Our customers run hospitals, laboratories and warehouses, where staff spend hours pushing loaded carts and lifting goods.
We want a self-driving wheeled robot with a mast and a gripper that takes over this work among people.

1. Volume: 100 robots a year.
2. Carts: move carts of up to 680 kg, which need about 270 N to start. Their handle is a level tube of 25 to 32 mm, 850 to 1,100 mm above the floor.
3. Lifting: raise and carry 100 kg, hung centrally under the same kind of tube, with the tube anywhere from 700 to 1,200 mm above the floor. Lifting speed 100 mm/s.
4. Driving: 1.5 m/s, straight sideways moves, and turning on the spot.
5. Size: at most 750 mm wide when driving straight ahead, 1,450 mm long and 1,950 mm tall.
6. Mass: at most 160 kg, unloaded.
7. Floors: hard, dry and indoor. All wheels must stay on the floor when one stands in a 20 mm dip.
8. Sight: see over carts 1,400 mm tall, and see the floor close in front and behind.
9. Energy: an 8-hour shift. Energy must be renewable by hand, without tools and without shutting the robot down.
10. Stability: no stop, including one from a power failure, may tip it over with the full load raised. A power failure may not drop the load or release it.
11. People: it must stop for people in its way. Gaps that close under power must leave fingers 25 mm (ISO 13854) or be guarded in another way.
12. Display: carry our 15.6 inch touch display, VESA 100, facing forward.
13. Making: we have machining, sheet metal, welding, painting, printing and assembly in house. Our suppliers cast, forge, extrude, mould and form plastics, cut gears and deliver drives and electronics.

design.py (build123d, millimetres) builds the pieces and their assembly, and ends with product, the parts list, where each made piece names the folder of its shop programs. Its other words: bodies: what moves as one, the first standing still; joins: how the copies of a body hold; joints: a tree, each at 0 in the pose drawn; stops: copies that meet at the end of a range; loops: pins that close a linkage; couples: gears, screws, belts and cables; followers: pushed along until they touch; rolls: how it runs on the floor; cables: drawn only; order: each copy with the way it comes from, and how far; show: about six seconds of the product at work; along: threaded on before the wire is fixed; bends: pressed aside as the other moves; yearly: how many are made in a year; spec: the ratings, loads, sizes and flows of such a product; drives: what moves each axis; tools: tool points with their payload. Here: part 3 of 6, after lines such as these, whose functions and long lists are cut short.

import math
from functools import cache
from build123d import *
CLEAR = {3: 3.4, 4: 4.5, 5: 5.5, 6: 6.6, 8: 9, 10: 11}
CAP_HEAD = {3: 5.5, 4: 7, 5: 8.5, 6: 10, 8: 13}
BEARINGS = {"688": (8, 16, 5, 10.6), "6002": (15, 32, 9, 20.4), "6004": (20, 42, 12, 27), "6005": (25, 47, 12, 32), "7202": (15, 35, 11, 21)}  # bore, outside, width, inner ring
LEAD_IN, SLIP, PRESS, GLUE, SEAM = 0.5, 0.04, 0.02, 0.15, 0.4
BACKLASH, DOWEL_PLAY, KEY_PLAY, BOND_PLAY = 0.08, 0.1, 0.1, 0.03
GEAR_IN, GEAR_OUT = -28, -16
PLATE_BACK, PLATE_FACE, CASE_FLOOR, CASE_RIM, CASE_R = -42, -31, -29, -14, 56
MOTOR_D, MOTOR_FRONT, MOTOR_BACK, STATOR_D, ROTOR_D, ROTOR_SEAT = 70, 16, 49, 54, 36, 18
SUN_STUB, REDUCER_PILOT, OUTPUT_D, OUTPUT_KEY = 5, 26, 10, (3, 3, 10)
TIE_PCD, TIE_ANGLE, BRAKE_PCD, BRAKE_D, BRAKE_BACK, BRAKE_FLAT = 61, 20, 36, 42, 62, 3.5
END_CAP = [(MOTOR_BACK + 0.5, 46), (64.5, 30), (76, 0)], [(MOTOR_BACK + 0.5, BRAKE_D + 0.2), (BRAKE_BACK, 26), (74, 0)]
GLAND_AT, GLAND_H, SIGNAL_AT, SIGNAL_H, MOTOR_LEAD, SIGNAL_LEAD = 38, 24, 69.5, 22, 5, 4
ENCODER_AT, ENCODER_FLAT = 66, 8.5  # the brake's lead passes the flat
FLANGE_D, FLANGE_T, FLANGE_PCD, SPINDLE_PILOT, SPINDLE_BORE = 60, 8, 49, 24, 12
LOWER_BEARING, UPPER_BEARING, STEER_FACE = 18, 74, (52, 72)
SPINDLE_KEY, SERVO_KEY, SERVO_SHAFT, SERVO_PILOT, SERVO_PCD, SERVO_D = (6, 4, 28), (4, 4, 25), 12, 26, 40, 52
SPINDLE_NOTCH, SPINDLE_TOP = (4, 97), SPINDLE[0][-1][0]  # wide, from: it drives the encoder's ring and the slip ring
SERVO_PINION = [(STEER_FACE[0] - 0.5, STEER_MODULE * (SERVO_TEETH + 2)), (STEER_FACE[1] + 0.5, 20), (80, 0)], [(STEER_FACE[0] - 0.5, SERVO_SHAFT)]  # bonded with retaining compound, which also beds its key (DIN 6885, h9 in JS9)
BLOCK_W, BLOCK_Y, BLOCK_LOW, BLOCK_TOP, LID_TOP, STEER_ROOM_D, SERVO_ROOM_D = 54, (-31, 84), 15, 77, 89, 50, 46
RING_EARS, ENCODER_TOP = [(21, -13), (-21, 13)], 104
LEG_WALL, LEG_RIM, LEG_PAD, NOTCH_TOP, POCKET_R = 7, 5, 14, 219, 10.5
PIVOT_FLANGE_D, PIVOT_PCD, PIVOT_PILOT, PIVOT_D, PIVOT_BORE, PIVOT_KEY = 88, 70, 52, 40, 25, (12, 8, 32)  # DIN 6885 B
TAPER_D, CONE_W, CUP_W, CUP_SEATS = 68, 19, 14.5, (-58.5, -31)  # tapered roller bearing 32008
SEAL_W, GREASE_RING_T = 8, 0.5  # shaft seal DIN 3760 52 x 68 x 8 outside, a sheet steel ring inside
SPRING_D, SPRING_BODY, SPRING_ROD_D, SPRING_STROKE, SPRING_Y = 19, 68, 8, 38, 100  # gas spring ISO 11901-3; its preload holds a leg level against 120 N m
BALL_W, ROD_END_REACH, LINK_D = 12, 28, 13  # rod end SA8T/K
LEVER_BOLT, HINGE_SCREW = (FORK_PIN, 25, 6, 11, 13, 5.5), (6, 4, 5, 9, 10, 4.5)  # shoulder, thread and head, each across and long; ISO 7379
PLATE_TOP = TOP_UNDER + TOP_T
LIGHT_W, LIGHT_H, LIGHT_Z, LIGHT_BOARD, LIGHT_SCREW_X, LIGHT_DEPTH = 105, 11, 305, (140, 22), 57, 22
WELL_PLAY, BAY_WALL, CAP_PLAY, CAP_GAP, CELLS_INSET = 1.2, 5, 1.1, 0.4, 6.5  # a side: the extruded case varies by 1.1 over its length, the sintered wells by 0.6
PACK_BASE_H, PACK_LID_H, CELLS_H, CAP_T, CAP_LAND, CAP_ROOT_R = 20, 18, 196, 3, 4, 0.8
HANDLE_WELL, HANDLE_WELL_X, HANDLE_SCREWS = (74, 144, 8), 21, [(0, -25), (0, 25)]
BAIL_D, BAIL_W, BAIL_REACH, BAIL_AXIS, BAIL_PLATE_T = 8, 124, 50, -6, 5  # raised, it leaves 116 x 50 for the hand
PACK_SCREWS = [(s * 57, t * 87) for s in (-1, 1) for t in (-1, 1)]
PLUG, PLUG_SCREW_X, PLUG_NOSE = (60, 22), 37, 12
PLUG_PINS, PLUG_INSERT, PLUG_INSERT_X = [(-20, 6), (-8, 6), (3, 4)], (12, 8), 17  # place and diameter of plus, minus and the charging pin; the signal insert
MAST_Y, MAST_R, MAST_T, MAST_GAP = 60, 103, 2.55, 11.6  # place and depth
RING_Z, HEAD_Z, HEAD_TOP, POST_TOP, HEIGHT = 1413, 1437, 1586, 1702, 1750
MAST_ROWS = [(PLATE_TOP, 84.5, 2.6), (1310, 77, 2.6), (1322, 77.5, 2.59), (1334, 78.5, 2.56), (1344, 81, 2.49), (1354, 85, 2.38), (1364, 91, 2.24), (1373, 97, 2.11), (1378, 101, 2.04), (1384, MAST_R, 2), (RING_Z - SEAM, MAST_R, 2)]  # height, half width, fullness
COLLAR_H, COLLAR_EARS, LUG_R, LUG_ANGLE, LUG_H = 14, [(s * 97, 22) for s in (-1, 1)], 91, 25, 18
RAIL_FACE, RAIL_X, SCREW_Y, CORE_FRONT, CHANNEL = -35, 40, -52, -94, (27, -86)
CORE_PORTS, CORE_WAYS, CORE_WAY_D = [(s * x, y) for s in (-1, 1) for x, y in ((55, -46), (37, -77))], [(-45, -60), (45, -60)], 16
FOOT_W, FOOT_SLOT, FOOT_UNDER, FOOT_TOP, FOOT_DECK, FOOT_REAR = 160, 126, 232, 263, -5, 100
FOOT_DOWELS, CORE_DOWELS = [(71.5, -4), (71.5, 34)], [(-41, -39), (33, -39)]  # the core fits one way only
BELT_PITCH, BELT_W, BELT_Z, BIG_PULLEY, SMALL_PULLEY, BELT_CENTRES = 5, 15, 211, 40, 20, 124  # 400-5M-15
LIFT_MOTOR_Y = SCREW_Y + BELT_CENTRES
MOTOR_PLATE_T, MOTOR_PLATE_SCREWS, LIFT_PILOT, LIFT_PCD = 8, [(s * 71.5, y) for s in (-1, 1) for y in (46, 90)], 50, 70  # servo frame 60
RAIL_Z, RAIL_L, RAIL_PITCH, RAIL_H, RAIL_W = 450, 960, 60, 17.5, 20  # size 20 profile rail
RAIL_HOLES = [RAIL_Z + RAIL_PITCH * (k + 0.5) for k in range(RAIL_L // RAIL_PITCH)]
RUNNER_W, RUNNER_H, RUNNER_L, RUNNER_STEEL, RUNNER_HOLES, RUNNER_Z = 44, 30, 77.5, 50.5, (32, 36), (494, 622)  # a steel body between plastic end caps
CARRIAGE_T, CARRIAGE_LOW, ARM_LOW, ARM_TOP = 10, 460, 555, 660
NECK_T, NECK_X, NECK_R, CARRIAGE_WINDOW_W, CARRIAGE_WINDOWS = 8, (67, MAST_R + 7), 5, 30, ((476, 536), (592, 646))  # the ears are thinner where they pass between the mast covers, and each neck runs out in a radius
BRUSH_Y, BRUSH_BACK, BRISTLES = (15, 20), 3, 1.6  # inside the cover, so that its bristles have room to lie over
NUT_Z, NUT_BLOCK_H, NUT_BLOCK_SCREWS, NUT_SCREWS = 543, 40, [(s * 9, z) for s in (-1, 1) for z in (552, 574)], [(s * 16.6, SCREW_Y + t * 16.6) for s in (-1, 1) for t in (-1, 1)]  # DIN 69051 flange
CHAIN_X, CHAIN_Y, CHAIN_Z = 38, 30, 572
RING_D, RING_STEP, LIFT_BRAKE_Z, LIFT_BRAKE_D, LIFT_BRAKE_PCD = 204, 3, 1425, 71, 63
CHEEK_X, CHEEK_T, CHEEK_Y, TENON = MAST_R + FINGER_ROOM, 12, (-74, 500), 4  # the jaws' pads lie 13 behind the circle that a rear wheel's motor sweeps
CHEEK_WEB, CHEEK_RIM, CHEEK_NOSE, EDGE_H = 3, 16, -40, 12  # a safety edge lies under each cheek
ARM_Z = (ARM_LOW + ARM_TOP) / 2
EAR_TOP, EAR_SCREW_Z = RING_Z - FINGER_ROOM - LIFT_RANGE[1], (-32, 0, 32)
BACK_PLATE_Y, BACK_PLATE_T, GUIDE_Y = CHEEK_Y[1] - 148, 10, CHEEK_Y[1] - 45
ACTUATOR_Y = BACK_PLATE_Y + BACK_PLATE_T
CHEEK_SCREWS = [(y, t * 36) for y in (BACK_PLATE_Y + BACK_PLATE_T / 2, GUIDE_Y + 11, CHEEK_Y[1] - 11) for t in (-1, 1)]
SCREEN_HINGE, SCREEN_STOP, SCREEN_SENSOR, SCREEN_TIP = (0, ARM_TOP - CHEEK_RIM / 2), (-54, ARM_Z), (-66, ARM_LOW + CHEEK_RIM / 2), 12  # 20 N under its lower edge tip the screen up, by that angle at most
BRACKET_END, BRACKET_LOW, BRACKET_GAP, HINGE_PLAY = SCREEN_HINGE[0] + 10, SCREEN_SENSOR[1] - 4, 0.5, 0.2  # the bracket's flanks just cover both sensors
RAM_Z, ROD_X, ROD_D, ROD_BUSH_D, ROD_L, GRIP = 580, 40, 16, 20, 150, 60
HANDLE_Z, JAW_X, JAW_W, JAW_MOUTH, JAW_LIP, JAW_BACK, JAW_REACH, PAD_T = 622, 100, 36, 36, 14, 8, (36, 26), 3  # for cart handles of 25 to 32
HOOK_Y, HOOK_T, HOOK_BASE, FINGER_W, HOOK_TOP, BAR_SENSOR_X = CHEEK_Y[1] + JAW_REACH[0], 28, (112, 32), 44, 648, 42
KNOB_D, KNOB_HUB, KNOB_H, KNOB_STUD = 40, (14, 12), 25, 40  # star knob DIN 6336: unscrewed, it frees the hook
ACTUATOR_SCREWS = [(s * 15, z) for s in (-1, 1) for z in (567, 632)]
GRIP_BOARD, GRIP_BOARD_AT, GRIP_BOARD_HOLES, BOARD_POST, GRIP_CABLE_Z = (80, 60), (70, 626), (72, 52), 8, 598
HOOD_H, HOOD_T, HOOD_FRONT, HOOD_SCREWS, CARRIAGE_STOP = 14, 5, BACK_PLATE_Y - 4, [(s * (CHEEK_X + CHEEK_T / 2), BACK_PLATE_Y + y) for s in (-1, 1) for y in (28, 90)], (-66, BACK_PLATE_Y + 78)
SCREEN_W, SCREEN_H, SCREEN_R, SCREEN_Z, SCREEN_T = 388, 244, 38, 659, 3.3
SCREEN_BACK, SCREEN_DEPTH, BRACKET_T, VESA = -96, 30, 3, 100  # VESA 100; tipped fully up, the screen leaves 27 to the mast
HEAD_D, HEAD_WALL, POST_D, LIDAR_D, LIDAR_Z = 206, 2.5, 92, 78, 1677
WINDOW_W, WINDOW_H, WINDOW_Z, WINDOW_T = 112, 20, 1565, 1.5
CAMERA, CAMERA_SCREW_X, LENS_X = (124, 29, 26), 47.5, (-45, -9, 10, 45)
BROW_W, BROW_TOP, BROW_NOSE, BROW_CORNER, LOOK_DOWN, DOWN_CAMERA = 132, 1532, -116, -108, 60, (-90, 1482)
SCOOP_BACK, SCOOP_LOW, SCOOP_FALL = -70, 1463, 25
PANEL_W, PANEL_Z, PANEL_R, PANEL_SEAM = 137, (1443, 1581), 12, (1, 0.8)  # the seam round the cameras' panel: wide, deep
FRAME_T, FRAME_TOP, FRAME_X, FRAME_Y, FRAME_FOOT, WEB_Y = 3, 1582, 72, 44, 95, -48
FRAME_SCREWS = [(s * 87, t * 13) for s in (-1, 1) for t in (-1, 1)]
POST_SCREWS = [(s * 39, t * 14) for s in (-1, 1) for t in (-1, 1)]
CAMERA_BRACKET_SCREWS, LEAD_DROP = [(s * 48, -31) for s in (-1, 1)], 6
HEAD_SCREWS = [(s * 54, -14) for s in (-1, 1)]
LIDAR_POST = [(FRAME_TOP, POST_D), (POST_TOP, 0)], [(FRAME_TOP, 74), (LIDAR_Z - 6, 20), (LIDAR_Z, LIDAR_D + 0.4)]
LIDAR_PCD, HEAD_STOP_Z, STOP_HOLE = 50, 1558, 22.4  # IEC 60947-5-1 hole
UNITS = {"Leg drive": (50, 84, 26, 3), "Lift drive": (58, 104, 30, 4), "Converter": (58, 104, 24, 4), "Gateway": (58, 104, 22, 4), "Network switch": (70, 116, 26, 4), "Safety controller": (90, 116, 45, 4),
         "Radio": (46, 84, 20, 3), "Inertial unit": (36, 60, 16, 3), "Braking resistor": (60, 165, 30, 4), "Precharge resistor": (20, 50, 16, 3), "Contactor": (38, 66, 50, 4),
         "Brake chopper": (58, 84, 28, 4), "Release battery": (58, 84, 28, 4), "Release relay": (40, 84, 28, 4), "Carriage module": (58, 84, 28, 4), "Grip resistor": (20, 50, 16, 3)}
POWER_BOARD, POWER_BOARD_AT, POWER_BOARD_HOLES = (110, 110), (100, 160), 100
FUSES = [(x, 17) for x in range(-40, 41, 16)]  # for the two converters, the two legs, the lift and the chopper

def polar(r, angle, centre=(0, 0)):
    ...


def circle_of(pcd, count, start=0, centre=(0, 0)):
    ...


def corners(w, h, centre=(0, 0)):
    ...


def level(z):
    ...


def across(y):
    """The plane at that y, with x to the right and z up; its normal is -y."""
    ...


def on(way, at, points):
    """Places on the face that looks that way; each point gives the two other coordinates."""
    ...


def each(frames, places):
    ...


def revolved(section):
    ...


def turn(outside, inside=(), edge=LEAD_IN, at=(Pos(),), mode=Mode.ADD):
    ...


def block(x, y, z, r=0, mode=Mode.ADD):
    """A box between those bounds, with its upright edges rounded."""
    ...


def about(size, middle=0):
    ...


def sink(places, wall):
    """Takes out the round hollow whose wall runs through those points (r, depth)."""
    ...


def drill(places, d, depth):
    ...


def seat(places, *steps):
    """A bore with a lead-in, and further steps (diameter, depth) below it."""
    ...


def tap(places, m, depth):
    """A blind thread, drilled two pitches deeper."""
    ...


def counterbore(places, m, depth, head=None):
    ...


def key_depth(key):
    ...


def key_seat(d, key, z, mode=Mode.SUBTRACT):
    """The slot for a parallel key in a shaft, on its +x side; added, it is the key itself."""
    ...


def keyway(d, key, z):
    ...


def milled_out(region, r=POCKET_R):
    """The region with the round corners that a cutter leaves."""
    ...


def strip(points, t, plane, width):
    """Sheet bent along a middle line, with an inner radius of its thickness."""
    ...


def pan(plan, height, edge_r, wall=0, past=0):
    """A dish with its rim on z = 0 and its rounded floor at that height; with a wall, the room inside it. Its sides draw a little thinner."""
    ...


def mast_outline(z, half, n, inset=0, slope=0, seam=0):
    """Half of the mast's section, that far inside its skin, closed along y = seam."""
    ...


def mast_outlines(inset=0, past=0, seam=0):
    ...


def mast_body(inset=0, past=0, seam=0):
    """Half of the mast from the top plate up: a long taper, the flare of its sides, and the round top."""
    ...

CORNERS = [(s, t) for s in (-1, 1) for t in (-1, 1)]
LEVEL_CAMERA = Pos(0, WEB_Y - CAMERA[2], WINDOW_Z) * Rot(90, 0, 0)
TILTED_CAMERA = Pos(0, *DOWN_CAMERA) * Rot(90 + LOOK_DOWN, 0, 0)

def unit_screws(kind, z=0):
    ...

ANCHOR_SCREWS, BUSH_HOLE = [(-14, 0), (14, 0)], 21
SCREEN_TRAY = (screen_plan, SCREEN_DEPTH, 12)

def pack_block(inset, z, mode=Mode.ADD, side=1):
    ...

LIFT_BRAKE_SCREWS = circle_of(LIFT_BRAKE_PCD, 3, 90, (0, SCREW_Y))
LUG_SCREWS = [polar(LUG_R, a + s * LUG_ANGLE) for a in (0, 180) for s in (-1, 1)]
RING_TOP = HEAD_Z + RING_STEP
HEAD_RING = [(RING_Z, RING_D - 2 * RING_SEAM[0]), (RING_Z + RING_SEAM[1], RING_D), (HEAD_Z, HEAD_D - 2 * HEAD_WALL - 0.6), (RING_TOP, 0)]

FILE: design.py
@cache
def make_head_ring():
    with BuildPart() as ring:
        turn(HEAD_RING)
        with BuildSketch(mode=Mode.PRIVATE) as room:
            Circle(RING_D / 2 - 9)
            with Locations((0, 14)):
                Rectangle(146, RING_D, align=(Align.CENTER, Align.MIN), mode=Mode.INTERSECT)
        extrude(level(RING_Z + 5) * milled_out(room.sketch), RING_TOP - RING_Z, mode=Mode.SUBTRACT)
        drill(on("+Z", RING_TOP, [(0, SCREW_Y)]), LIFT_BRAKE_D + 2, RING_TOP - LIFT_BRAKE_Z)
        seat(on("+Z", LIFT_BRAKE_Z, [(0, SCREW_Y)]), (32, 10), (26, LIFT_BRAKE_Z - RING_Z))
        drill(on("+Z", LIFT_BRAKE_Z, LIFT_BRAKE_SCREWS), 4, LIFT_BRAKE_Z - RING_Z)
        counterbore(on("+Z", RING_TOP, CORE_PORTS), 8, RING_TOP - RING_Z, 10)
        counterbore(on("+Z", RING_TOP, LUG_SCREWS), 4, RING_TOP - RING_Z, 15)
        drill(on("+Z", RING_TOP, CORE_WAYS), CORE_WAY_D, RING_TOP - RING_Z)
        tap(on("+Z", RING_TOP, FRAME_SCREWS), 5, 11)
        drill(on("+Z", RING_TOP, [(0, 0)]), 5, RING_TOP - RING_Z)
        drill(on("-Z", RING_Z, CORE_DOWELS), 4 - PRESS, 9)
    return ring.part


@cache
def make_mast_cover():
    """Front and rear are alike."""
    with BuildPart() as cover:
        add(mast_body(seam=MAST_GAP / 2))
        add(mast_body(MAST_T, past=1), mode=Mode.SUBTRACT)
        split(bisect_by=level(SEAM))
    return cover.part


@cache
def make_cover_collar():
    with BuildPart() as collar:
        extrude(Face(mast_outline(*MAST_ROWS[0], inset=-4, seam=MAST_GAP / 2)), COLLAR_H, dir=(0, 0, 1))
        for x, y in COLLAR_EARS:
            block(about(26, x * 0.95), about(16, y), (0, 6), 4)
        extrude(Face(mast_outline(*MAST_ROWS[0], inset=-0.03, seam=MAST_GAP / 2)), COLLAR_H, dir=(0, 0, 1), mode=Mode.SUBTRACT)
        drill(on("+Z", 6, COLLAR_EARS), CLEAR[4], 6)
    return collar.part


@cache
def make_cover_lug():
    with BuildPart() as lug:
        block((LUG_R - 6, MAST_R), about(24), (-LUG_H, 0), 3)
        turn([(-LUG_H, 2 * (MAST_R - MAST_T - GLUE)), (0, 0)], edge=0, mode=Mode.INTERSECT)
        drill(on("+Z", 0, [(LUG_R, 0)]), 5, 12)
    return lug.part


# ---- Carriage, gripper and screen

@cache
def make_cheek():
    """x runs to the rear, z outward from its inner face; turned over, it is the other side's."""
    with BuildPart() as cheek:
        block(CHEEK_Y, about(ARM_TOP - ARM_LOW), (0, CHEEK_T), 6)
        block(about(CARRIAGE_T + SLIP, MAST_Y), about(ARM_TOP - ARM_LOW), (0, TENON), mode=Mode.SUBTRACT)
        for x in ((CHEEK_NOSE, MAST_Y - 18), (MAST_Y + 18, BACK_PLATE_Y - 8), (ACTUATOR_Y + 8, GUIDE_Y - 6)):
            block(x, about(ARM_TOP - ARM_LOW - 2 * CHEEK_RIM), (0, CHEEK_T - CHEEK_WEB), POCKET_R, mode=Mode.SUBTRACT)
        drill(on("+Z", CHEEK_T, [(MAST_Y, z) for z in EAR_SCREW_Z] + CHEEK_SCREWS), CLEAR[6], CHEEK_T)
        for (along, z), d in ((SCREEN_HINGE, HINGE_SCREW[2]), (SCREEN_STOP, HINGE_SCREW[2]), (SCREEN_SENSOR, 8)):  # M8 x 1 for the sensor
            drill(on("+Z", CHEEK_T, sorted({(along, t * (z - ARM_Z)) for t in (-1, 1)})), d, CHEEK_T)
        for way, y in (("+Y", ARM_TOP - ARM_Z), ("-Y", ARM_LOW - ARM_Z)):
            tap(on(way, y, [(along, CHEEK_T / 2) for x, along in HOOD_SCREWS if x > 0]), 4, 10)
    return cheek.part


def cheek_taps(screws):
    for way, x in (("+X", CHEEK_X), ("-X", -CHEEK_X)):
        tap(on(way, x, [(y, ARM_Z + z) for y, z in screws]), 6, 15)


GRIP_BOARD_SCREWS = corners(*GRIP_BOARD_HOLES, GRIP_BOARD_AT)


@cache
def make_back_plate():
    with BuildPart() as plate:
        with BuildSketch(across(ACTUATOR_Y)):
            with Locations((0, ARM_Z)):
                Rectangle(2 * CHEEK_X, ARM_TOP - ARM_LOW - 1)
            with Locations((-CHEEK_X, GRIP_CABLE_Z), (CHEEK_X, GRIP_CABLE_Z)):
                RectangleRounded(32, 32, 5, mode=Mode.SUBTRACT)
        extrude(amount=BACK_PLATE_T)
        drill(on("-Y", BACK_PLATE_Y, ACTUATOR_SCREWS), CLEAR[5], BACK_PLATE_T)
        drill(on("-Y", BACK_PLATE_Y, GRIP_BOARD_SCREWS), 3, BACK_PLATE_T)
        for kind in ("Carriage module", "Grip resistor"):
            drill(unit_screws(kind), UNITS[kind][3], BACK_PLATE_T)
        cheek_taps(CHEEK_SCREWS[:2])
    return plate.part


JAW_SCREW_Z = [HANDLE_Z + t * (JAW_MOUTH + JAW_LIP) / 2 for t in (-1, 1)]
JAW_SCREWS = [(s * JAW_X, z) for s in (-1, 1) for z in JAW_SCREW_Z]
RODS = [(-ROD_X, RAM_Z), (ROD_X, RAM_Z)]
BAR_SENSORS = [(-BAR_SENSOR_X, HANDLE_Z), (BAR_SENSOR_X, HANDLE_Z)]
GUIDE_WEB = 12


@cache
def make_guide_block():
    with BuildPart() as guide:
        block(about(2 * CHEEK_X), (GUIDE_Y, CHEEK_Y[1]), about(ARM_TOP - ARM_LOW - 1, ARM_Z))
        with BuildSketch(mode=Mode.PRIVATE) as room:
            with Locations((0, ARM_Z + 1)):
                Rectangle(2 * CHEEK_X - 40, ARM_TOP - ARM_LOW - 9)
            with Locations((0, ARM_Z)):
                Rectangle(2 * CHEEK_X - 14, 50)
            with Locations((0, ARM_LOW)):
                RectangleRounded(2 * ROD_X + 34, 2 * (RAM_Z + 21 - ARM_LOW), 12, mode=Mode.SUBTRACT)
        extrude(across(GUIDE_Y) * milled_out(room.sketch, 6.5), CHEEK_Y[1] - GUIDE_Y - GUIDE_WEB, dir=(0, 1, 0), mode=Mode.SUBTRACT)
        seat(on("-Y", GUIDE_Y, RODS), (ROD_BUSH_D, CHEEK_Y[1] - GUIDE_Y))
        drill(on("-Y", GUIDE_Y, [(0, RAM_Z)]), 31, CHEEK_Y[1] - GUIDE_Y)
        drill(on("+Y", CHEEK_Y[1], JAW_SCREWS), CLEAR[6], GUIDE_WEB)
        drill(on("+Y", CHEEK_Y[1], BAR_SENSORS), 8, GUIDE_WEB)  # M8 x 1 for the handle sensors
        cheek_taps(CHEEK_SCREWS[2:])
    return guide.part


@cache
def make_jaw():
    """Its lower lip carries the load; y = 0 on the guide block, z = 0 at the handle."""
    mouth, half = JAW_MOUTH / 2, JAW_MOUTH / 2 + JAW_LIP
    with BuildPart() as jaw:
        with BuildSketch(Plane.YZ):
            Polygon((0, -half), (JAW_REACH[0], -half), (JAW_REACH[0], -mouth - 4), (JAW_REACH[0] - 8, -mouth), (JAW_BACK, -mouth), (JAW_BACK, mouth), (JAW_REACH[1] - 8, mouth), (JAW_REACH[1], mouth + 5), (JAW_REACH[1], half), (0, half), align=None)
            fillet([v for v in vertices() if abs(v.X - JAW_BACK) < 0.1], 4.5)
        extrude(amount=JAW_W / 2, both=True)
        tap(on("-Y", 0, [(0, z - HANDLE_Z) for z in JAW_SCREW_Z]), 6, 15)
    return jaw.part


GRIP_PAD = (JAW_W, JAW_MOUTH - 10)


@cache
def make_grip_pad():
    with BuildPart() as pad:
        block(about(GRIP_PAD[0]), about(GRIP_PAD[1]), (0, PAD_T), 3)
    return pad.part


@cache
def make_hook_finger():
    with BuildPart() as hook:
        with BuildSketch(across(HOOK_Y + HOOK_T)):
            with Locations((0, RAM_Z)):
                SlotOverall(*HOOK_BASE)
                Rectangle(FINGER_W, HOOK_TOP - RAM_Z, align=(Align.CENTER, Align.MIN))
            fillet([v for v in vertices() if abs(v.X) < FINGER_W and v.Y > RAM_Z], POCKET_R)
        extrude(amount=HOOK_T)
        seat(on("-Y", HOOK_Y, RODS), (ROD_D, 10))
        counterbore(on("+Y", HOOK_Y + HOOK_T, RODS), 8, HOOK_T, 9)
        drill(on("+Y", HOOK_Y + HOOK_T, [(0, RAM_Z)]), CLEAR[8], HOOK_T)
    return hook.part


@cache
def make_gripper_hood():
    with BuildPart() as hood:
        block(about(2 * (CHEEK_X + CHEEK_T)), (HOOD_FRONT, CHEEK_Y[1]), (0, HOOD_H), 8)
        fillet(hood.edges().group_by(Axis.Z)[-1], 6)
        block(about(2 * CHEEK_X - 4), (HOOD_FRONT + 5, CHEEK_Y[1] - 5), (0, HOOD_H - HOOD_T), 5, mode=Mode.SUBTRACT)
        counterbore(on("+Z", HOOD_H, HOOD_SCREWS), 4, HOOD_H, HOOD_H - 4)
        drill(on("+Z", HOOD_H, [CARRIAGE_STOP]), STOP_HOLE, HOOD_T)
    return hood.part


@cache
def make_gripper_pan():
    with BuildPart() as plate:
        block(about(2 * (CHEEK_X + CHEEK_T)), (HOOD_FRONT, CHEEK_Y[1]), (-2, 0), 8)
        drill(on("+Z", 0, HOOD_SCREWS), CLEAR[4], 2)
    return plate.part


VESA_SCREWS = corners(VESA, VESA)
BRACKET_X = CHEEK_X + CHEEK_T + BRACKET_GAP + BRACKET_T / 2
BRACKET_LINE = [(-BRACKET_X, BRACKET_END), (-BRACKET_X, SCREEN_BACK + BRACKET_T / 2), (BRACKET_X, SCREEN_BACK + BRACKET_T / 2), (BRACKET_X, BRACKET_END)]
SCREEN_CABLE = (70, ARM_Z - 14)


@cache
def make_screen_bracket():
    """It hangs on two shoulder screws, and rests on two more at the ends of its slots."""
    top, bore = SCREEN_Z + VESA / 2 + 14, HINGE_SCREW[0] + HINGE_PLAY
    reach, angle = math.dist(SCREEN_HINGE, SCREEN_STOP), math.degrees(math.atan2(SCREEN_STOP[1] - SCREEN_HINGE[1], SCREEN_STOP[0] - SCREEN_HINGE[0]))
    short = math.degrees(HINGE_PLAY / reach)
    with BuildPart() as bracket:
        strip(BRACKET_LINE, BRACKET_T, level((top + BRACKET_LOW) / 2), top - BRACKET_LOW)
        with BuildSketch(across(0)):
            for s in (-1, 1):
                Polygon(*[(s * (BRACKET_X + 5), ARM_TOP), (s * (BRACKET_X + 5), top), (s * (VESA / 2 + 14), top), (s * (BRACKET_X - 16), ARM_TOP)][::s], align=None)
        extrude(amount=-SCREEN_BACK, both=True, mode=Mode.SUBTRACT)
        drill(on("-Y", SCREEN_BACK, [(x, SCREEN_Z + z) for x, z in VESA_SCREWS]), CLEAR[4], BRACKET_T)
        drill(on("-Y", SCREEN_BACK, [SCREEN_CABLE]), 20, BRACKET_T)
        with BuildSketch(Plane.YZ):
            with BuildLine(mode=Mode.PRIVATE) as swing:
                CenterArc(SCREEN_HINGE, reach, angle + short, SCREEN_TIP - 2 * short)
            SlotArc(swing.edge(), bore + HINGE_PLAY)
            with Locations(SCREEN_HINGE):
                Circle(bore / 2)
        extrude(amount=BRACKET_X + BRACKET_T, both=True, mode=Mode.SUBTRACT)
    return bracket.part


@cache
def make_screen_housing():
    with BuildPart() as housing:
        add(pan(*SCREEN_TRAY))
        add(pan(*SCREEN_TRAY, SCREEN_T, 1), mode=Mode.SUBTRACT)
        drill(on("+Z", SCREEN_DEPTH, VESA_SCREWS), CLEAR[5], SCREEN_T)
        drill(on("+Z", SCREEN_DEPTH, [(SCREEN_CABLE[0], SCREEN_Z - SCREEN_CABLE[1])]), 18, SCREEN_T)
    return housing.part

# ---- Head

FRAME_LINE = [(FRAME_FOOT, RING_TOP + FRAME_T / 2), (FRAME_X - FRAME_T / 2, RING_TOP + FRAME_T / 2), (FRAME_X - FRAME_T / 2, FRAME_TOP - FRAME_T / 2), (20, FRAME_TOP - FRAME_T / 2)]


def both_halves(points):
    return points + [(-x, -y) for x, y in points]


@cache
def make_sensor_frame():
    """One of two; the lidar's post and the camera brackets join them."""
    with BuildPart() as frame:
        strip(FRAME_LINE, FRAME_T, across(0), 2 * FRAME_Y)
        with BuildSketch(Plane.YZ):
            for s in (-1, 1):
                Polygon(*[(s * 22, RING_TOP), (s * FRAME_Y, RING_TOP), (s * FRAME_Y, FRAME_TOP - 30), (s * 22, RING_TOP + 30)][::s], align=None)
        extrude(amount=FRAME_FOOT, both=True, mode=Mode.SUBTRACT)
        drill(on("+Z", RING_TOP + FRAME_T, FRAME_SCREWS), CLEAR[5], FRAME_T)
        drill(on("+Z", FRAME_TOP, POST_SCREWS), CLEAR[4], FRAME_T)
        drill(on("+Z", FRAME_TOP, both_halves(CAMERA_BRACKET_SCREWS + HEAD_SCREWS)), 3, FRAME_T)
    return frame.part


def camera_screws(camera, behind=0):
    return each([camera], on("-Z", -CAMERA[2] - behind, [(-CAMERA_SCREW_X, 0), (CAMERA_SCREW_X, 0)]))


def camera_bracket_line():
    """Under the frame, down behind the level camera, and out behind the tilted one."""
    tip = (TILTED_CAMERA * Pos(0, 13, -CAMERA[2] - FRAME_T / 2)).position
    web, top = WEB_Y + FRAME_T / 2, FRAME_TOP - 1.5 * FRAME_T
    return [(tip.Y, tip.Z), (web, tip.Z - (web - tip.Y) / math.tan(math.radians(LOOK_DOWN))), (web, top), (-22, top)]


@cache
def make_camera_bracket():
    with BuildPart() as bracket:
        strip(camera_bracket_line(), FRAME_T, Plane.YZ, 2 * CAMERA_SCREW_X + 17)
        drill(camera_screws(LEVEL_CAMERA, FRAME_T) + camera_screws(TILTED_CAMERA, FRAME_T), CLEAR[4], FRAME_T)
        drill(on("+Z", FRAME_TOP - FRAME_T, CAMERA_BRACKET_SCREWS), CLEAR[3], FRAME_T)
        drill(on("-Y", WEB_Y, [(0, WINDOW_Z - 32)]) + each([LEVEL_CAMERA * Pos(0, -LEAD_DROP), TILTED_CAMERA * Pos(0, -2)], on("-Z", -CAMERA[2] - FRAME_T, [(0, 0)])), 12, FRAME_T)
    return bracket.part


def head_body(inset):
    """The head's drum with the brow over its lower camera and the scoop under it, that far inside its skin."""
    eave = TILTED_CAMERA * Pos(0, 0, WINDOW_T + 0.5 + HEAD_WALL - inset)
    fall = math.tan(math.radians(90 - LOOK_DOWN))
    def under(y):
        return y, eave.position.Z - (y - eave.position.Y) * fall
    def floor(y):
        slope = math.radians(SCOOP_FALL)
        return y, SCOOP_LOW + (y - SCOOP_BACK) * math.tan(slope) - inset / math.cos(slope)
    with BuildPart() as brow:
        with BuildSketch(level(SCOOP_LOW - 3)):
            with BuildLine():
                half = BROW_W / 2 - inset
                ThreePointArc((-half, BROW_CORNER + inset), (0, BROW_NOSE + inset), (half, BROW_CORNER + inset))
                Polyline((half, BROW_CORNER + inset), (half, -60), (-half, -60), (-half, BROW_CORNER + inset))
            make_face()
            fillet([v for v in vertices() if v.Y < -70], 10 - inset)
        extrude(amount=100, dir=(0, 0, 1))
        with BuildSketch(Plane.YZ):
            Polygon(under(-120), under(-60), (-60, BROW_TOP + 20 - inset), (-120, BROW_TOP - 3 - inset), align=None)
        extrude(amount=BROW_W, both=True, mode=Mode.INTERSECT)
    with BuildPart() as head:
        turn([(HEAD_Z + 2 * SEAM - inset, HEAD_D - 2 * inset), (HEAD_TOP - inset, 0)], edge=0)
        fillet(head.edges().group_by(Axis.Z)[-1], 4.5 - inset)
        with BuildSketch(Plane.YZ):
            Polygon(under(-120), floor(-120), floor(SCOOP_BACK + inset), under(SCOOP_BACK + inset), align=None)
        extrude(amount=BROW_W / 2 + inset, both=True, mode=Mode.SUBTRACT)
        add(brow.part)
    return head.part


def window_slot(camera, z, depth, grow=0, mode=Mode.SUBTRACT):
    with BuildSketch(Plane(camera).offset(z)) as slot:
        SlotOverall(WINDOW_W + 2 * grow, WINDOW_H + 2 * grow)
    extrude(slot.sketch, depth, mode=mode)


@cache
def head_half():
    with BuildPart() as half:
        add(head_body(0))
        add(head_body(HEAD_WALL), mode=Mode.SUBTRACT)
        turn([(FRAME_TOP, 12), (HEAD_TOP, 0)], edge=0, at=on("+Z", 0, HEAD_SCREWS))
        split(bisect_by=across(-SEAM / 2))
        drill(on("+Z", HEAD_TOP, [(0, 0)]), POST_D + 0.8, HEAD_TOP - FRAME_TOP)
        drill(on("+Z", HEAD_TOP, HEAD_SCREWS), CLEAR[3], HEAD_TOP - FRAME_TOP)
        window_slot(TILTED_CAMERA, 1, 10)
    return half.part


def head_boss(outline, y):
    """A boss from that y out to the head's wall."""
    with BuildPart() as boss:
        extrude(across(y) * outline, HEAD_D / 2)
        turn([(HEAD_Z, HEAD_D - HEAD_WALL), (HEAD_TOP - 1, 0)], edge=0, mode=Mode.INTERSECT)
    return boss.part


def panel_seam():
    with BuildPart() as seam:
        with BuildSketch(across(0)):
            with Locations((0, sum(PANEL_Z) / 2)):
                for inset, mode in ((0, Mode.ADD), (PANEL_SEAM[0], Mode.SUBTRACT)):
                    RectangleRounded(PANEL_W - 2 * inset, PANEL_Z[1] - PANEL_Z[0] - 2 * inset, PANEL_R - inset, mode=mode)
        extrude(amount=HEAD_D / 2 + 1)
        turn([(HEAD_Z, HEAD_D - 2 * PANEL_SEAM[1]), (HEAD_TOP, 0)], edge=0, mode=Mode.SUBTRACT)
    return seam.part


@cache
def make_head_front():
    pane = WINDOW_T + 0.5
    with BuildSketch() as surround:
        with Locations((0, WINDOW_Z)):
            SlotOverall(WINDOW_W + 14, WINDOW_H + 14)
    with BuildPart() as shell:
        add(head_half())
        add(head_boss(surround.sketch, WEB_Y - CAMERA[2] - pane))
        for z, grow in ((pane, 0), (pane + 30, 4)):
            with BuildSketch(Plane(LEVEL_CAMERA).offset(z)):
                SlotOverall(WINDOW_W + 4 * grow, WINDOW_H + 2 * grow)
        loft(mode=Mode.SUBTRACT)
        add(panel_seam(), mode=Mode.SUBTRACT)
    return shell.part


HEAD_STOP = Pos(0, 5 - HEAD_D / 2, HEAD_STOP_Z) * Rot(90, 0, 0)


@cache
def make_head_rear():
    with BuildSketch() as pad:
        with Locations((0, HEAD_STOP_Z)):
            Circle(24)
    with BuildPart() as shell:
        add(head_half())
        add(head_boss(pad.sketch, 8 - HEAD_D / 2))
        sink([HEAD_STOP * Pos(0, 0, 6)], [(21, 0), (21, 6), (STOP_HOLE / 2, 6), (STOP_HOLE / 2, 10)])
    return shell.part


@cache
def make_camera_window():
    with BuildPart() as pane:
        window_slot(Pos(), 0.5, WINDOW_T, 3, Mode.ADD)
        drill(on("+Z", 0.5 + WINDOW_T, [(x, 0) for x in LENS_X]), 12, WINDOW_T)
    return pane.part


LIDAR_SCREWS = circle_of(LIDAR_PCD, 3, 90)


@cache
def make_lidar_post():
    with BuildPart() as post:
        turn(*LIDAR_POST)
        tap(on("-Z", FRAME_TOP, POST_SCREWS), 4, 9)
        drill(on("+Z", LIDAR_Z, LIDAR_SCREWS), CLEAR[4], 6)
    return post.part


# ---- Circuit boards

BOARD_T = 1.6


def bare_board(size, holes):
    with BuildPart() as board:
        block(about(size[0]), about(size[1]), (0, BOARD_T), 2)
        drill(on("+Z", BOARD_T, holes), 3.2, BOARD_T)
    return board.part


LIGHT_SCREWS = [(-LIGHT_SCREW_X, 0), (LIGHT_SCREW_X, 0)]


@cache
def make_power_board():
    with BuildPart() as board:
        add(bare_board(POWER_BOARD, corners(POWER_BOARD_HOLES, POWER_BOARD_HOLES)))
        drill(on("+Z", BOARD_T, FUSES[2:]), 2.4, BOARD_T)  # the large fuse holders' pegs
    return board.part


@cache
def make_gripper_board():
    return bare_board(GRIP_BOARD, corners(*GRIP_BOARD_HOLES))


@cache
def make_light_board():
    return bare_board(LIGHT_BOARD, LIGHT_SCREWS)


# ---- Bought parts, to their catalogue sizes

@cache
def make_round(outside, inside=(), edge=0):
    """Any plain round part, from its steps."""
    with BuildPart() as part:
        turn(list(outside), list(inside), edge)
    return part.part


def make_ring(bore, d, width):
    return make_round(((0, d), (width, 0)), ((0, bore),))


def make_inner_ring(kind):
    return make_ring(BEARINGS[kind][0], BEARINGS[kind][3], BEARINGS[kind][2])


def make_outer_ring(kind):
    return make_ring(BEARINGS[kind][3] + 0.1, BEARINGS[kind][1], BEARINGS[kind][2])


@cache
def make_taper_ring(cone):
    """Tapered roller bearing 32008; the cone's wide face is at the top."""
    with BuildPart() as ring:
        add(revolved([(PIVOT_D / 2, 0), (27, 0), (31, CONE_W), (PIVOT_D / 2, CONE_W)] if cone else [(27.03, 0), (TAPER_D / 2, 0), (TAPER_D / 2, CUP_W), (27.03 + 4 * CUP_W / CONE_W, CUP_W)]))
    return ring.part


@cache
def make_grease_ring():
    """Clamped on the inner cone's face; its lip runs on the cup."""
    lip, t = TAPER_D / 2 - 1, GREASE_RING_T
    with BuildPart() as ring:
        add(revolved([(PIVOT_D / 2, 0), (lip, 0), (lip, t + CONE_W - CUP_W - 0.05), (lip - t, t + CONE_W - CUP_W - 0.05), (lip - t, t), (PIVOT_D / 2, t)]))
    return ring.part


@cache
def make_gas_spring():
    with BuildPart() as tube:
        turn([(0, SPRING_D), (SPRING_BODY, 0)], [(0, 6), (7, 0), (SPRING_BODY - SPRING_STROKE - 18, 14), (SPRING_BODY - 12, SPRING_ROD_D + 0.06)], edge=0)
    return tube.part


def make_gas_spring_rod():
    return make_round(((SPRING_BODY - 18, 13.9), (SPRING_BODY - 12, SPRING_ROD_D), (SPRING_BODY + SPRING_STROKE, 0)))


def hexagon(af, z, mode=Mode.ADD):
    with BuildSketch(level(z[0])) as flats:
        RegularPolygon(af / 2, 6, major_radius=False)
    extrude(flats.sketch, z[1] - z[0], mode=mode)


@cache
def make_screw(standard):
    kind, size = standard.split()
    d, length = map(float, size.lstrip("M").split("x"))
    if kind == "ISO4017":
        with BuildPart() as screw:
            turn([(-length, d), (0, 0)], edge=0)
            hexagon(5 * d / 3, (0, 2 * d / 3))
        return screw.part
    head = {"ISO4762": [(d / 2, 0), (CAP_HEAD.get(d, 0) / 2, 0), (CAP_HEAD.get(d, 0) / 2, d), (0, d)], "ISO10642": [(d / 2, -0.62 * d), (1.12 * d, 0), (0, 0)],
            "ISO7380": [(d / 2, 0), (0.95 * d, 0), (0.86 * d, 0.22 * d), (0.45 * d, 0.55 * d), (0, 0.55 * d)], "TAPPING": [(d / 2, 0), (0.95 * d, 0), (0.95 * d, 0.45 * d), (0.6 * d, 0.8 * d), (0, 0.8 * d)]}[kind]
    with BuildPart() as screw:
        add(revolved([(0, -length), (d / 2, -length), *head]))
        hexagon((0.8 if kind == "ISO4762" else 0.6) * d, (head[-1][1] - 0.4 * d, head[-1][1]), Mode.SUBTRACT)
    return screw.part


@cache
def make_shoulder_screw(d, length, m, thread_l, head_d, head_h):
    """Its shoulder is ground to f9."""
    with BuildPart() as screw:
        turn([(-length - thread_l, m), (-length, d - 0.03), (0, head_d), (head_h, 0)], edge=0)
        hexagon(d / 2, (head_h / 2, head_h), Mode.SUBTRACT)
    return screw.part


@cache
def make_release_knob():
    with BuildPart() as knob:
        turn([(-KNOB_STUD, 8), (0, KNOB_HUB[0]), (KNOB_HUB[1], KNOB_D), (KNOB_H, 0)], edge=0)
        fillet(knob.edges().group_by(Axis.Z)[-1], 3)
        with PolarLocations(KNOB_D / 2 + 2, 7):
            Cylinder(6, 2 * KNOB_H + 2, mode=Mode.SUBTRACT)
    return knob.part


@cache
def make_safety_edge():
    with BuildPart() as edge:
        block(about(CHEEK_T), (CHEEK_Y[0] + 6, HOOD_FRONT - 2), (-EDGE_H, 0))
        fillet(edge.edges().filter_by(Axis.Y).group_by(Axis.Z)[0], 5)
    return edge.part


@cache
def make_standoff(m, height):
    """Hexagon, with a stud below and a thread above."""
    with BuildPart() as post:
        hexagon(1.75 * m, (0, height))
        turn([(-6, m), (0, 0)], edge=0)
        drill(on("+Z", height, [(0, 0)]), m, min(height - 1, 10))
    return post.part


def make_dowel(d, length=16):
    """ISO 2338."""
    return make_round(((0, d), (length, 0)), edge=d / 10)


@cache
def make_thin_nut():
    with BuildPart() as nut:
        hexagon(13, (0, 4))
        drill(on("+Z", 4, [(0, 0)]), 8, 4)
    return nut.part


@cache
def make_locknut(m, d, width):
    with BuildPart() as nut:
        turn([(0, d - 6), (1, d), (width, 0)], [(0, m)], edge=0)
        with PolarLocations(d / 2, 4):
            Box(4, 4, 2 * width, mode=Mode.SUBTRACT)
    return nut.part


@cache
def make_key(d, key, z):
    with BuildPart() as part:
        key_seat(d, key, z, Mode.ADD)
    return part.part


@cache
def make_square_key(d, key, z):
    floor = d / 2 - key_depth(key)
    with BuildPart() as part:
        block((floor, floor + key[1]), about(key[0]), about(key[2], z))
    return part.part


@cache
def make_reducer_ring():
    with BuildPart() as ring:
        turn([(-10, REDUCER_PILOT - 0.02), (0, 66), (8, MOTOR_D), (MOTOR_FRONT, STATOR_D - 0.02), (18, 0)], [(-10, 14.1), (2, 46), (12, 13), (13, 16)], edge=0.3)
        drill(on("+Z", MOTOR_FRONT, circle_of(TIE_PCD, 4, TIE_ANGLE)), CLEAR[3], MOTOR_FRONT)
    return ring.part


@cache
def make_reducer_carrier():
    """In the axle's frame, as its pinion."""
    with BuildPart() as carrier:
        turn([(PLATE_BACK - 11.8, 45), (PLATE_BACK - 2.1, 14), (GEAR_IN - 0.5, OUTPUT_D + 0.02), (GEAR_OUT - 0.5, 0)], [(PLATE_BACK - 11.8, 9.6), (PLATE_BACK - 5, 0)], edge=0.3)
        key_seat(OUTPUT_D, OUTPUT_KEY, (GEAR_IN + GEAR_OUT) / 2 - 0.5, Mode.ADD)
    return carrier.part


@cache
def make_wheel_brake():
    with BuildPart() as brake:
        turn([(MOTOR_BACK, BRAKE_D), (BRAKE_BACK, 0)], [(MOTOR_BACK, 15), (51, 31), (53.4, 15)], edge=0)
        drill(on("+Z", BRAKE_BACK, circle_of(BRAKE_PCD, 3, 30)), CLEAR[3], BRAKE_BACK - MOTOR_BACK)
    return brake.part


@cache
def make_wheel_brake_disc():
    with BuildPart() as disc:
        turn([(MOTOR_BACK + 0.5, 14), (51.2, 30), (53.2, 14), (57, 0)], [(MOTOR_BACK + 0.5, 8)], edge=0)
        block((BRAKE_FLAT, 5), about(6), (MOTOR_BACK + 0.5, 57))
    return disc.part


@cache
def make_motor_gland():
    with BuildPart() as gland:
        turn([(-5, 12), (0, 15), (4, 13), (6, 17), (17, 14), (GLAND_H, 0)], edge=0.5)
        hexagon(16, (0, 4))
        drill(on("+Z", GLAND_H, [(0, 0)]), MOTOR_LEAD + 0.2, GLAND_H + 5)
    return gland.part


@cache
def make_signal_gland():
    with BuildPart() as gland:
        turn([(-2.5, 8), (0, 9.6), (4, 8), (6, 9.8), (15, 8), (SIGNAL_H, 0)], [(-2.5, SIGNAL_LEAD + 0.2)], edge=0.4)
    return gland.part


@cache
def make_wheel_encoder():
    with BuildPart() as encoder:
        turn([(ENCODER_AT, END_CAP[1][1][1] - 0.1), (END_CAP[1][-1][0], 0)], edge=0)
        block(about(26), (ENCODER_FLAT, 14), (ENCODER_AT, END_CAP[1][-1][0]), mode=Mode.SUBTRACT)
    return encoder.part


@cache
def make_steering_servo():
    with BuildPart() as servo:
        turn([(LID_TOP - 3, SERVO_PILOT - 0.02), (LID_TOP, SERVO_D), (LID_TOP + 78, 45), (LID_TOP + 122, 40), (LID_TOP + 136, 0)], [(LID_TOP - 3, 15.1), (LID_TOP + 6, 24), (LID_TOP + 10.2, 15.1), (LID_TOP + 30, 0)])
        drill(on("-Z", LID_TOP, circle_of(SERVO_PCD, 4, 45)), 5, 12)
    return servo.part


@cache
def make_steering_servo_shaft():
    with BuildPart() as shaft:
        turn([(STEER_FACE[0], SERVO_SHAFT - BOND_PLAY), (SERVO_PINION[0][-1][0], 15), (LID_TOP + 6.1, 23), (LID_TOP + 10.1, 15), (LID_TOP + 29, 0)], edge=0.3)
        drill(on("-Z", STEER_FACE[0], [(0, 0)]), 5, 10)
        key_seat(SERVO_SHAFT, (SERVO_KEY[0] - BOND_PLAY, *SERVO_KEY[1:]), (STEER_FACE[0] + SERVO_PINION[0][-1][0]) / 2, Mode.ADD)
    return shaft.part


def eared_flange(z):
    with BuildSketch(level(z[0])) as flange:
        SlotCenterPoint((0, 0), RING_EARS[0], 10)
        Circle(17)
    extrude(flange.sketch, z[1] - z[0])


@cache
def make_encoder_head():
    with BuildPart() as head:
        eared_flange((94, ENCODER_TOP))
        turn([(LID_TOP, 8), (94, 0)], edge=0, at=on("+Z", 0, RING_EARS))
        sink(on("-Z", 94, [(0, 0)]), [(10, 0), (10, 2), (15, 2), (15, 7.4), (10, 7.4), (10, 10)])
        drill(on("+Z", ENCODER_TOP, RING_EARS), CLEAR[3], ENCODER_TOP - LID_TOP)
    return head.part


def notch_tab(x, top):
    block(x, about(SPINDLE_NOTCH[0] - KEY_PLAY), (SPINDLE_NOTCH[1], top))


@cache
def make_encoder_ring():
    with BuildPart() as ring:
        turn([(96.2, 29), (101.2, 0)], [(96.2, 18 + SLIP)], edge=0)
        notch_tab((7.6, 10), 101.2)
    return ring.part


@cache
def make_slip_ring_rotor():
    with BuildPart() as rotor:
        turn([(96, SPINDLE_BORE - SLIP), (SPINDLE_TOP, 16), (108.1, 21.8), (143.9, 0)], [(96, 10.6), (112, 0)], edge=0)
        notch_tab((5.5, 7.4), SPINDLE_TOP)
    return rotor.part


SLIP_RING_TOP = ENCODER_TOP + 48


@cache
def make_slip_ring():
    with BuildPart() as stator:
        eared_flange((ENCODER_TOP, ENCODER_TOP + 3))
        turn([(ENCODER_TOP, 32), (SLIP_RING_TOP, 0)])
        sink(on("-Z", ENCODER_TOP, [(0, 0)]), [(8.05, 0), (8.05, 4), (11, 4), (11, 40)])
        drill(on("+Z", ENCODER_TOP + 3, RING_EARS), CLEAR[3], 3)
    return stator.part


@cache
def make_rod_end():
    """Its ball's axis is x, and its shank runs along z."""
    with BuildPart() as end:
        turn([(-4.5, 24), (4.5, 0)], edge=1, at=on("+X", 0, [(0, 0)]))
        turn([(10, 8), (42, 0)], edge=0)
        Sphere(8.03, mode=Mode.SUBTRACT)
    return end.part


@cache
def make_rod_end_ball():
    with BuildPart() as ball:
        Sphere(8)
        block(about(20), about(20), about(BALL_W), mode=Mode.INTERSECT)
        drill(on("+Z", BALL_W / 2, [(0, 0)]), 8.05, BALL_W)
    return ball.part


@cache
def make_rail():
    with BuildPart() as rail:
        with BuildSketch(level(RAIL_Z)):
            Rectangle(RAIL_W, RAIL_H, align=(Align.CENTER, Align.MIN))
            with Locations((-RAIL_W / 2, 10), (RAIL_W / 2, 10)):
                Rectangle(4, 4, rotation=45, mode=Mode.SUBTRACT)
        extrude(amount=RAIL_L)
        sink(on("+Y", RAIL_H, [(0, z) for z in RAIL_HOLES]), [(4.75, 0), (4.75, 8.5), (3, 8.5), (3, RAIL_H)])
    return rail.part


@cache
def make_rail_block():
    with BuildPart() as runner:
        with BuildSketch(level(-RUNNER_L / 2)):
            with Locations((0, (RUNNER_H + 4.6) / 2)):
                Rectangle(RUNNER_W, RUNNER_H - 4.6)
            Rectangle(RAIL_W + 0.1, RAIL_H + 0.05, align=(Align.CENTER, Align.MIN), mode=Mode.SUBTRACT)
            with Locations((-RAIL_W / 2, 10), (RAIL_W / 2, 10)):
                Rectangle(3.9, 3.9, rotation=45)
        extrude(amount=RUNNER_L)
        for s, t in CORNERS:  # the end caps are narrower than the steel
            block(about(1, s * RUNNER_W / 2), (0, RUNNER_H), sorted((t * RUNNER_STEEL / 2, t * RUNNER_L / 2)), mode=Mode.SUBTRACT)
        drill(on("+Y", RUNNER_H, corners(*RUNNER_HOLES)), 5, 8)
    return runner.part


SCREW_END, THRUST_Z = BELT_Z - 3, FOOT_TOP - 22
BRAKE_KEY, PULLEY_KEY, LIFT_KEY = (4, 4, 12), (4, 4, 16), (5, 5, 16)


@cache
def make_ball_screw():
    with BuildPart() as screw:
        turn([(SCREW_END, 12.02), (BELT_Z + BELT_W + 2, 15), (FOOT_TOP, 20), (RING_Z - 1, 15.01), (LIFT_BRAKE_Z, 12), (LIFT_BRAKE_Z + 18, 0)], edge=0.3)
        key_seat(12, PULLEY_KEY, BELT_Z + BELT_W / 2, Mode.ADD)
        key_seat(12, BRAKE_KEY, LIFT_BRAKE_Z + 9, Mode.ADD)
    return screw.part


@cache
def make_ball_nut():
    with BuildPart() as nut:
        turn([(NUT_Z - 10, 58), (NUT_Z, 36), (NUT_Z + 38, 0)], [(NUT_Z - 10, 20.1)])
        block(about(44), about(60), (NUT_Z - 10, NUT_Z + 38), mode=Mode.INTERSECT)
        drill(on("+Z", NUT_Z, [(x, y - SCREW_Y) for x, y in NUT_SCREWS]), CLEAR[6], 10)
    return nut.part


def pulley_r(teeth):
    return teeth * BELT_PITCH / math.tau - 0.57


@cache
def make_pulley(teeth, bore, key):
    r, low, top = pulley_r(teeth), BELT_Z - 0.5, BELT_Z + BELT_W + 0.5
    with BuildPart() as pulley:
        with BuildSketch(level(low)):
            Circle(r)
            with PolarLocations(r - 0.5, teeth):
                Circle(1.55, mode=Mode.SUBTRACT)
        extrude(amount=top - low)
        turn([(low - 1.5, 2 * r + 6), (low, bore + 6), (top, 2 * r + 6), (top + 1.5, 0)], edge=0)
        drill(on("+Z", top + 1.5, [(0, 0)]), bore, BELT_W + 4)
        keyway(bore, key, (low - 1.5, top + 1.5))
    return pulley.part


@cache
def make_lift_belt():
    big, small = pulley_r(BIG_PULLEY), pulley_r(SMALL_PULLEY)
    lean = math.degrees(math.asin((big - small) / BELT_CENTRES))
    with BuildPart() as belt:
        with BuildSketch(level(BELT_Z)):
            for grow, mode in ((1.7, Mode.ADD), (0.02, Mode.SUBTRACT)):
                with BuildLine():
                    a, b = polar(big + grow, lean, (0, SCREW_Y)), polar(small + grow, lean, (0, LIFT_MOTOR_Y))
                    Line(a, b)
                    ThreePointArc(b, (0, LIFT_MOTOR_Y + small + grow), (-b[0], b[1]))
                    Line((-b[0], b[1]), (-a[0], a[1]))
                    ThreePointArc((-a[0], a[1]), (0, SCREW_Y - big - grow), a)
                make_face(mode=mode)
        extrude(amount=BELT_W)
    return belt.part


WASHER = (6.4, 12, 1.6)  # ISO 7089, M6
LIFT_FLANGE, LIFT_SERVO_L = FOOT_UNDER + MOTOR_PLATE_T, 150


@cache
def make_lift_servo():
    with BuildPart() as servo:
        block(about(60), about(60), (0, LIFT_SERVO_L), 5)
        for x, y in circle_of(LIFT_PCD, 4, 45):
            block(about(12, x), about(12, y), (7, LIFT_SERVO_L), mode=Mode.SUBTRACT)
        turn([(-3, LIFT_PILOT), (0, 0)], edge=0)
        sink(on("-Z", -3, [(0, 0)]), [(8.55, 0), (8.55, 20), (16, 20), (16, 70.2), (8.55, 70.2), (8.55, 90)])
        drill(on("+Z", 7, circle_of(LIFT_PCD, 4, 45)), CLEAR[5], 7)
    return servo.part


@cache
def make_lift_servo_shaft():
    with BuildPart() as shaft:
        turn([(-30, 13.97), (BELT_Z + BELT_W + 2 - LIFT_FLANGE, 17), (17.1, 31), (67.1, 17), (86, 0)], edge=0.3)
        key_seat(14, LIFT_KEY, BELT_Z + BELT_W / 2 - LIFT_FLANGE + 0.5, Mode.ADD)
    return shaft.part


@cache
def make_lift_brake():
    with BuildPart() as brake:
        turn([(0, LIFT_BRAKE_D), (19, 0)], [(0, 26), (3, 56), (6.4, 26)], edge=0)
        drill(on("+Z", 19, circle_of(LIFT_BRAKE_PCD, 3, 90)), CLEAR[4], 19)
    return brake.part


@cache
def make_lift_brake_disc():
    with BuildPart() as disc:
        turn([(1, 24), (3.2, 55), (6.2, 24), (16, 0)], [(1, 12)], edge=0)
        keyway(12, BRAKE_KEY, (1, 16))
    return disc.part


@cache
def make_chain_anchor(hung):
    with BuildPart() as anchor:
        block(about(40), (CARRIAGE_T / 2 - CHAIN_Y if hung else -14, 14), (0, 24), 2)
        drill(on("+Z", 24, [(0, 0)]), 19, 24)
        counterbore(on("+Y", 14, [(x, 12) for x, _ in ANCHOR_SCREWS]) if hung else on("+Z", 24, ANCHOR_SCREWS), 4, 40, 14 + CHAIN_Y - CARRIAGE_T / 2 - 8 if hung else 17)
    return anchor.part


@cache
def make_slot_brush():
    """Its back is stuck inside one edge of each mast cover, and its bristles reach across the gap. Beside the carriage's ear and cables they lie over; there they are drawn shorter"""
    sections = []
    for outlines in zip(*(mast_outlines(MAST_T + GLUE, seam=y) for y in BRUSH_Y)):
        near, far = (outline.vertices().sort_by(Axis.X)[-1] for outline in outlines)
        root = near.X - (BRUSH_BACK - BRISTLES) / 2
        corner = [(near.X, near.Y), (far.X, far.Y), (far.X - BRUSH_BACK, far.Y), (near.X - BRUSH_BACK, near.Y), (root - BRISTLES, near.Y), (root - BRISTLES, -MAST_GAP / 2), (root, -MAST_GAP / 2), (root, near.Y)]
        sections.append(Face(Wire.make_polygon([(x, y, near.Z + PLATE_TOP) for x, y in corner])))
    with BuildPart() as brush:
        loft(sections, ruled=True)
        split(bisect_by=level(PLATE_TOP + COLLAR_H))
        block((0, MAST_R), (-MAST_GAP, NECK_T / 2 + 0.1), (ARM_LOW - 14, EAR_TOP + 0.5), mode=Mode.SUBTRACT)
    return brush.part


@cache
def make_grip_actuator():
    with BuildPart() as case:
        block(about(44), (ACTUATOR_Y, ACTUATOR_Y + 22), (RAM_Z - 20, RAM_Z + 62))
        fillet(case.edges().filter_by(Axis.Y), 6)
        turn([(22, 30), (CHEEK_Y[1] - ACTUATOR_Y, 0)], [(22, 0), (43, 24), (58 + GRIP, 14.1)], at=on("+Y", ACTUATOR_Y, [(0, RAM_Z)]), edge=0)
        turn([(22, 38), (84, 0)], at=on("+Y", ACTUATOR_Y, [(0, RAM_Z + 42)]))
        drill(on("-Y", ACTUATOR_Y, ACTUATOR_SCREWS), 5, 12)
    return case.part


@cache
def make_grip_ram():
    with BuildPart() as ram:
        turn([(43, 23.9), (58, 14), (HOOK_Y - ACTUATOR_Y, 0)], [(43, 0), (HOOK_Y - ACTUATOR_Y - 16, 8)], edge=0)
    return ram.part


CELL_THREADS = on("+Z", CELLS_H, PACK_SCREWS + HANDLE_SCREWS) + on("-Z", 0, PACK_SCREWS)


@cache
def make_cell_module():
    with BuildPart() as cells:
        pack_block(CELLS_INSET, (0, CELLS_H))
        drill(CELL_THREADS, 4, 12)
    return cells.part


@cache
def make_handle_plate():
    """Under the lid's face; the bail lies on it, and stands against its back."""
    floor, knuckle = CAP_T - PACK_LID_H, BAIL_W / 2 - 16
    with BuildPart() as plate:
        block((-12, 16), about(BAIL_W + 12), (floor, floor + BAIL_PLATE_T), 3)
        for s in (-1, 1):
            block(about(14), about(10, s * knuckle), (floor, 0))
            block((-12, -BAIL_D / 2), about(10, s * (BAIL_W / 2 - 4)), (floor, 0))
        drill(on("+Y", BAIL_W / 2 - 10, [(0, BAIL_AXIS)]), BAIL_D + 0.06, BAIL_W - 20)
        drill(on("+Z", floor + BAIL_PLATE_T, HANDLE_SCREWS), CLEAR[4], BAIL_PLATE_T)
    return plate.part


@cache
def make_handle_bail():
    half, end = BAIL_W / 2, BAIL_W / 2 - 22
    with BuildPart() as bail:
        with BuildLine(level(BAIL_AXIS)) as wire:
            FilletPolyline((0, end), (0, half), (BAIL_REACH, half), (BAIL_REACH, -half), (0, -half), (0, -end), radius=BAIL_D + 2)
        with BuildSketch(across(end)):
            with Locations((0, BAIL_AXIS)):
                Circle(BAIL_D / 2)
        sweep(path=wire.line)
    return bail.part


@cache
def make_battery_plug():
    """Its pins lie inside its shroud, and are dead until the socket wakes the pack."""
    with BuildPart() as plug:
        block(about(PLUG[0]), about(PLUG[1]), (0, PACK_BASE_H), 3)
        block(about(PLUG[0] - 4), about(PLUG[1] - 4), (0, PLUG_NOSE + 1), 3, Mode.SUBTRACT)
        for x, d in PLUG_PINS:
            turn([(2, d - 0.1), (PLUG_NOSE + 2, 0)], edge=1, at=on("+Z", 0, [(x, 0)]))
        block(about(PLUG_INSERT[0], PLUG_INSERT_X), about(PLUG_INSERT[1]), (5, PLUG_NOSE + 2), 1)
    return plug.part
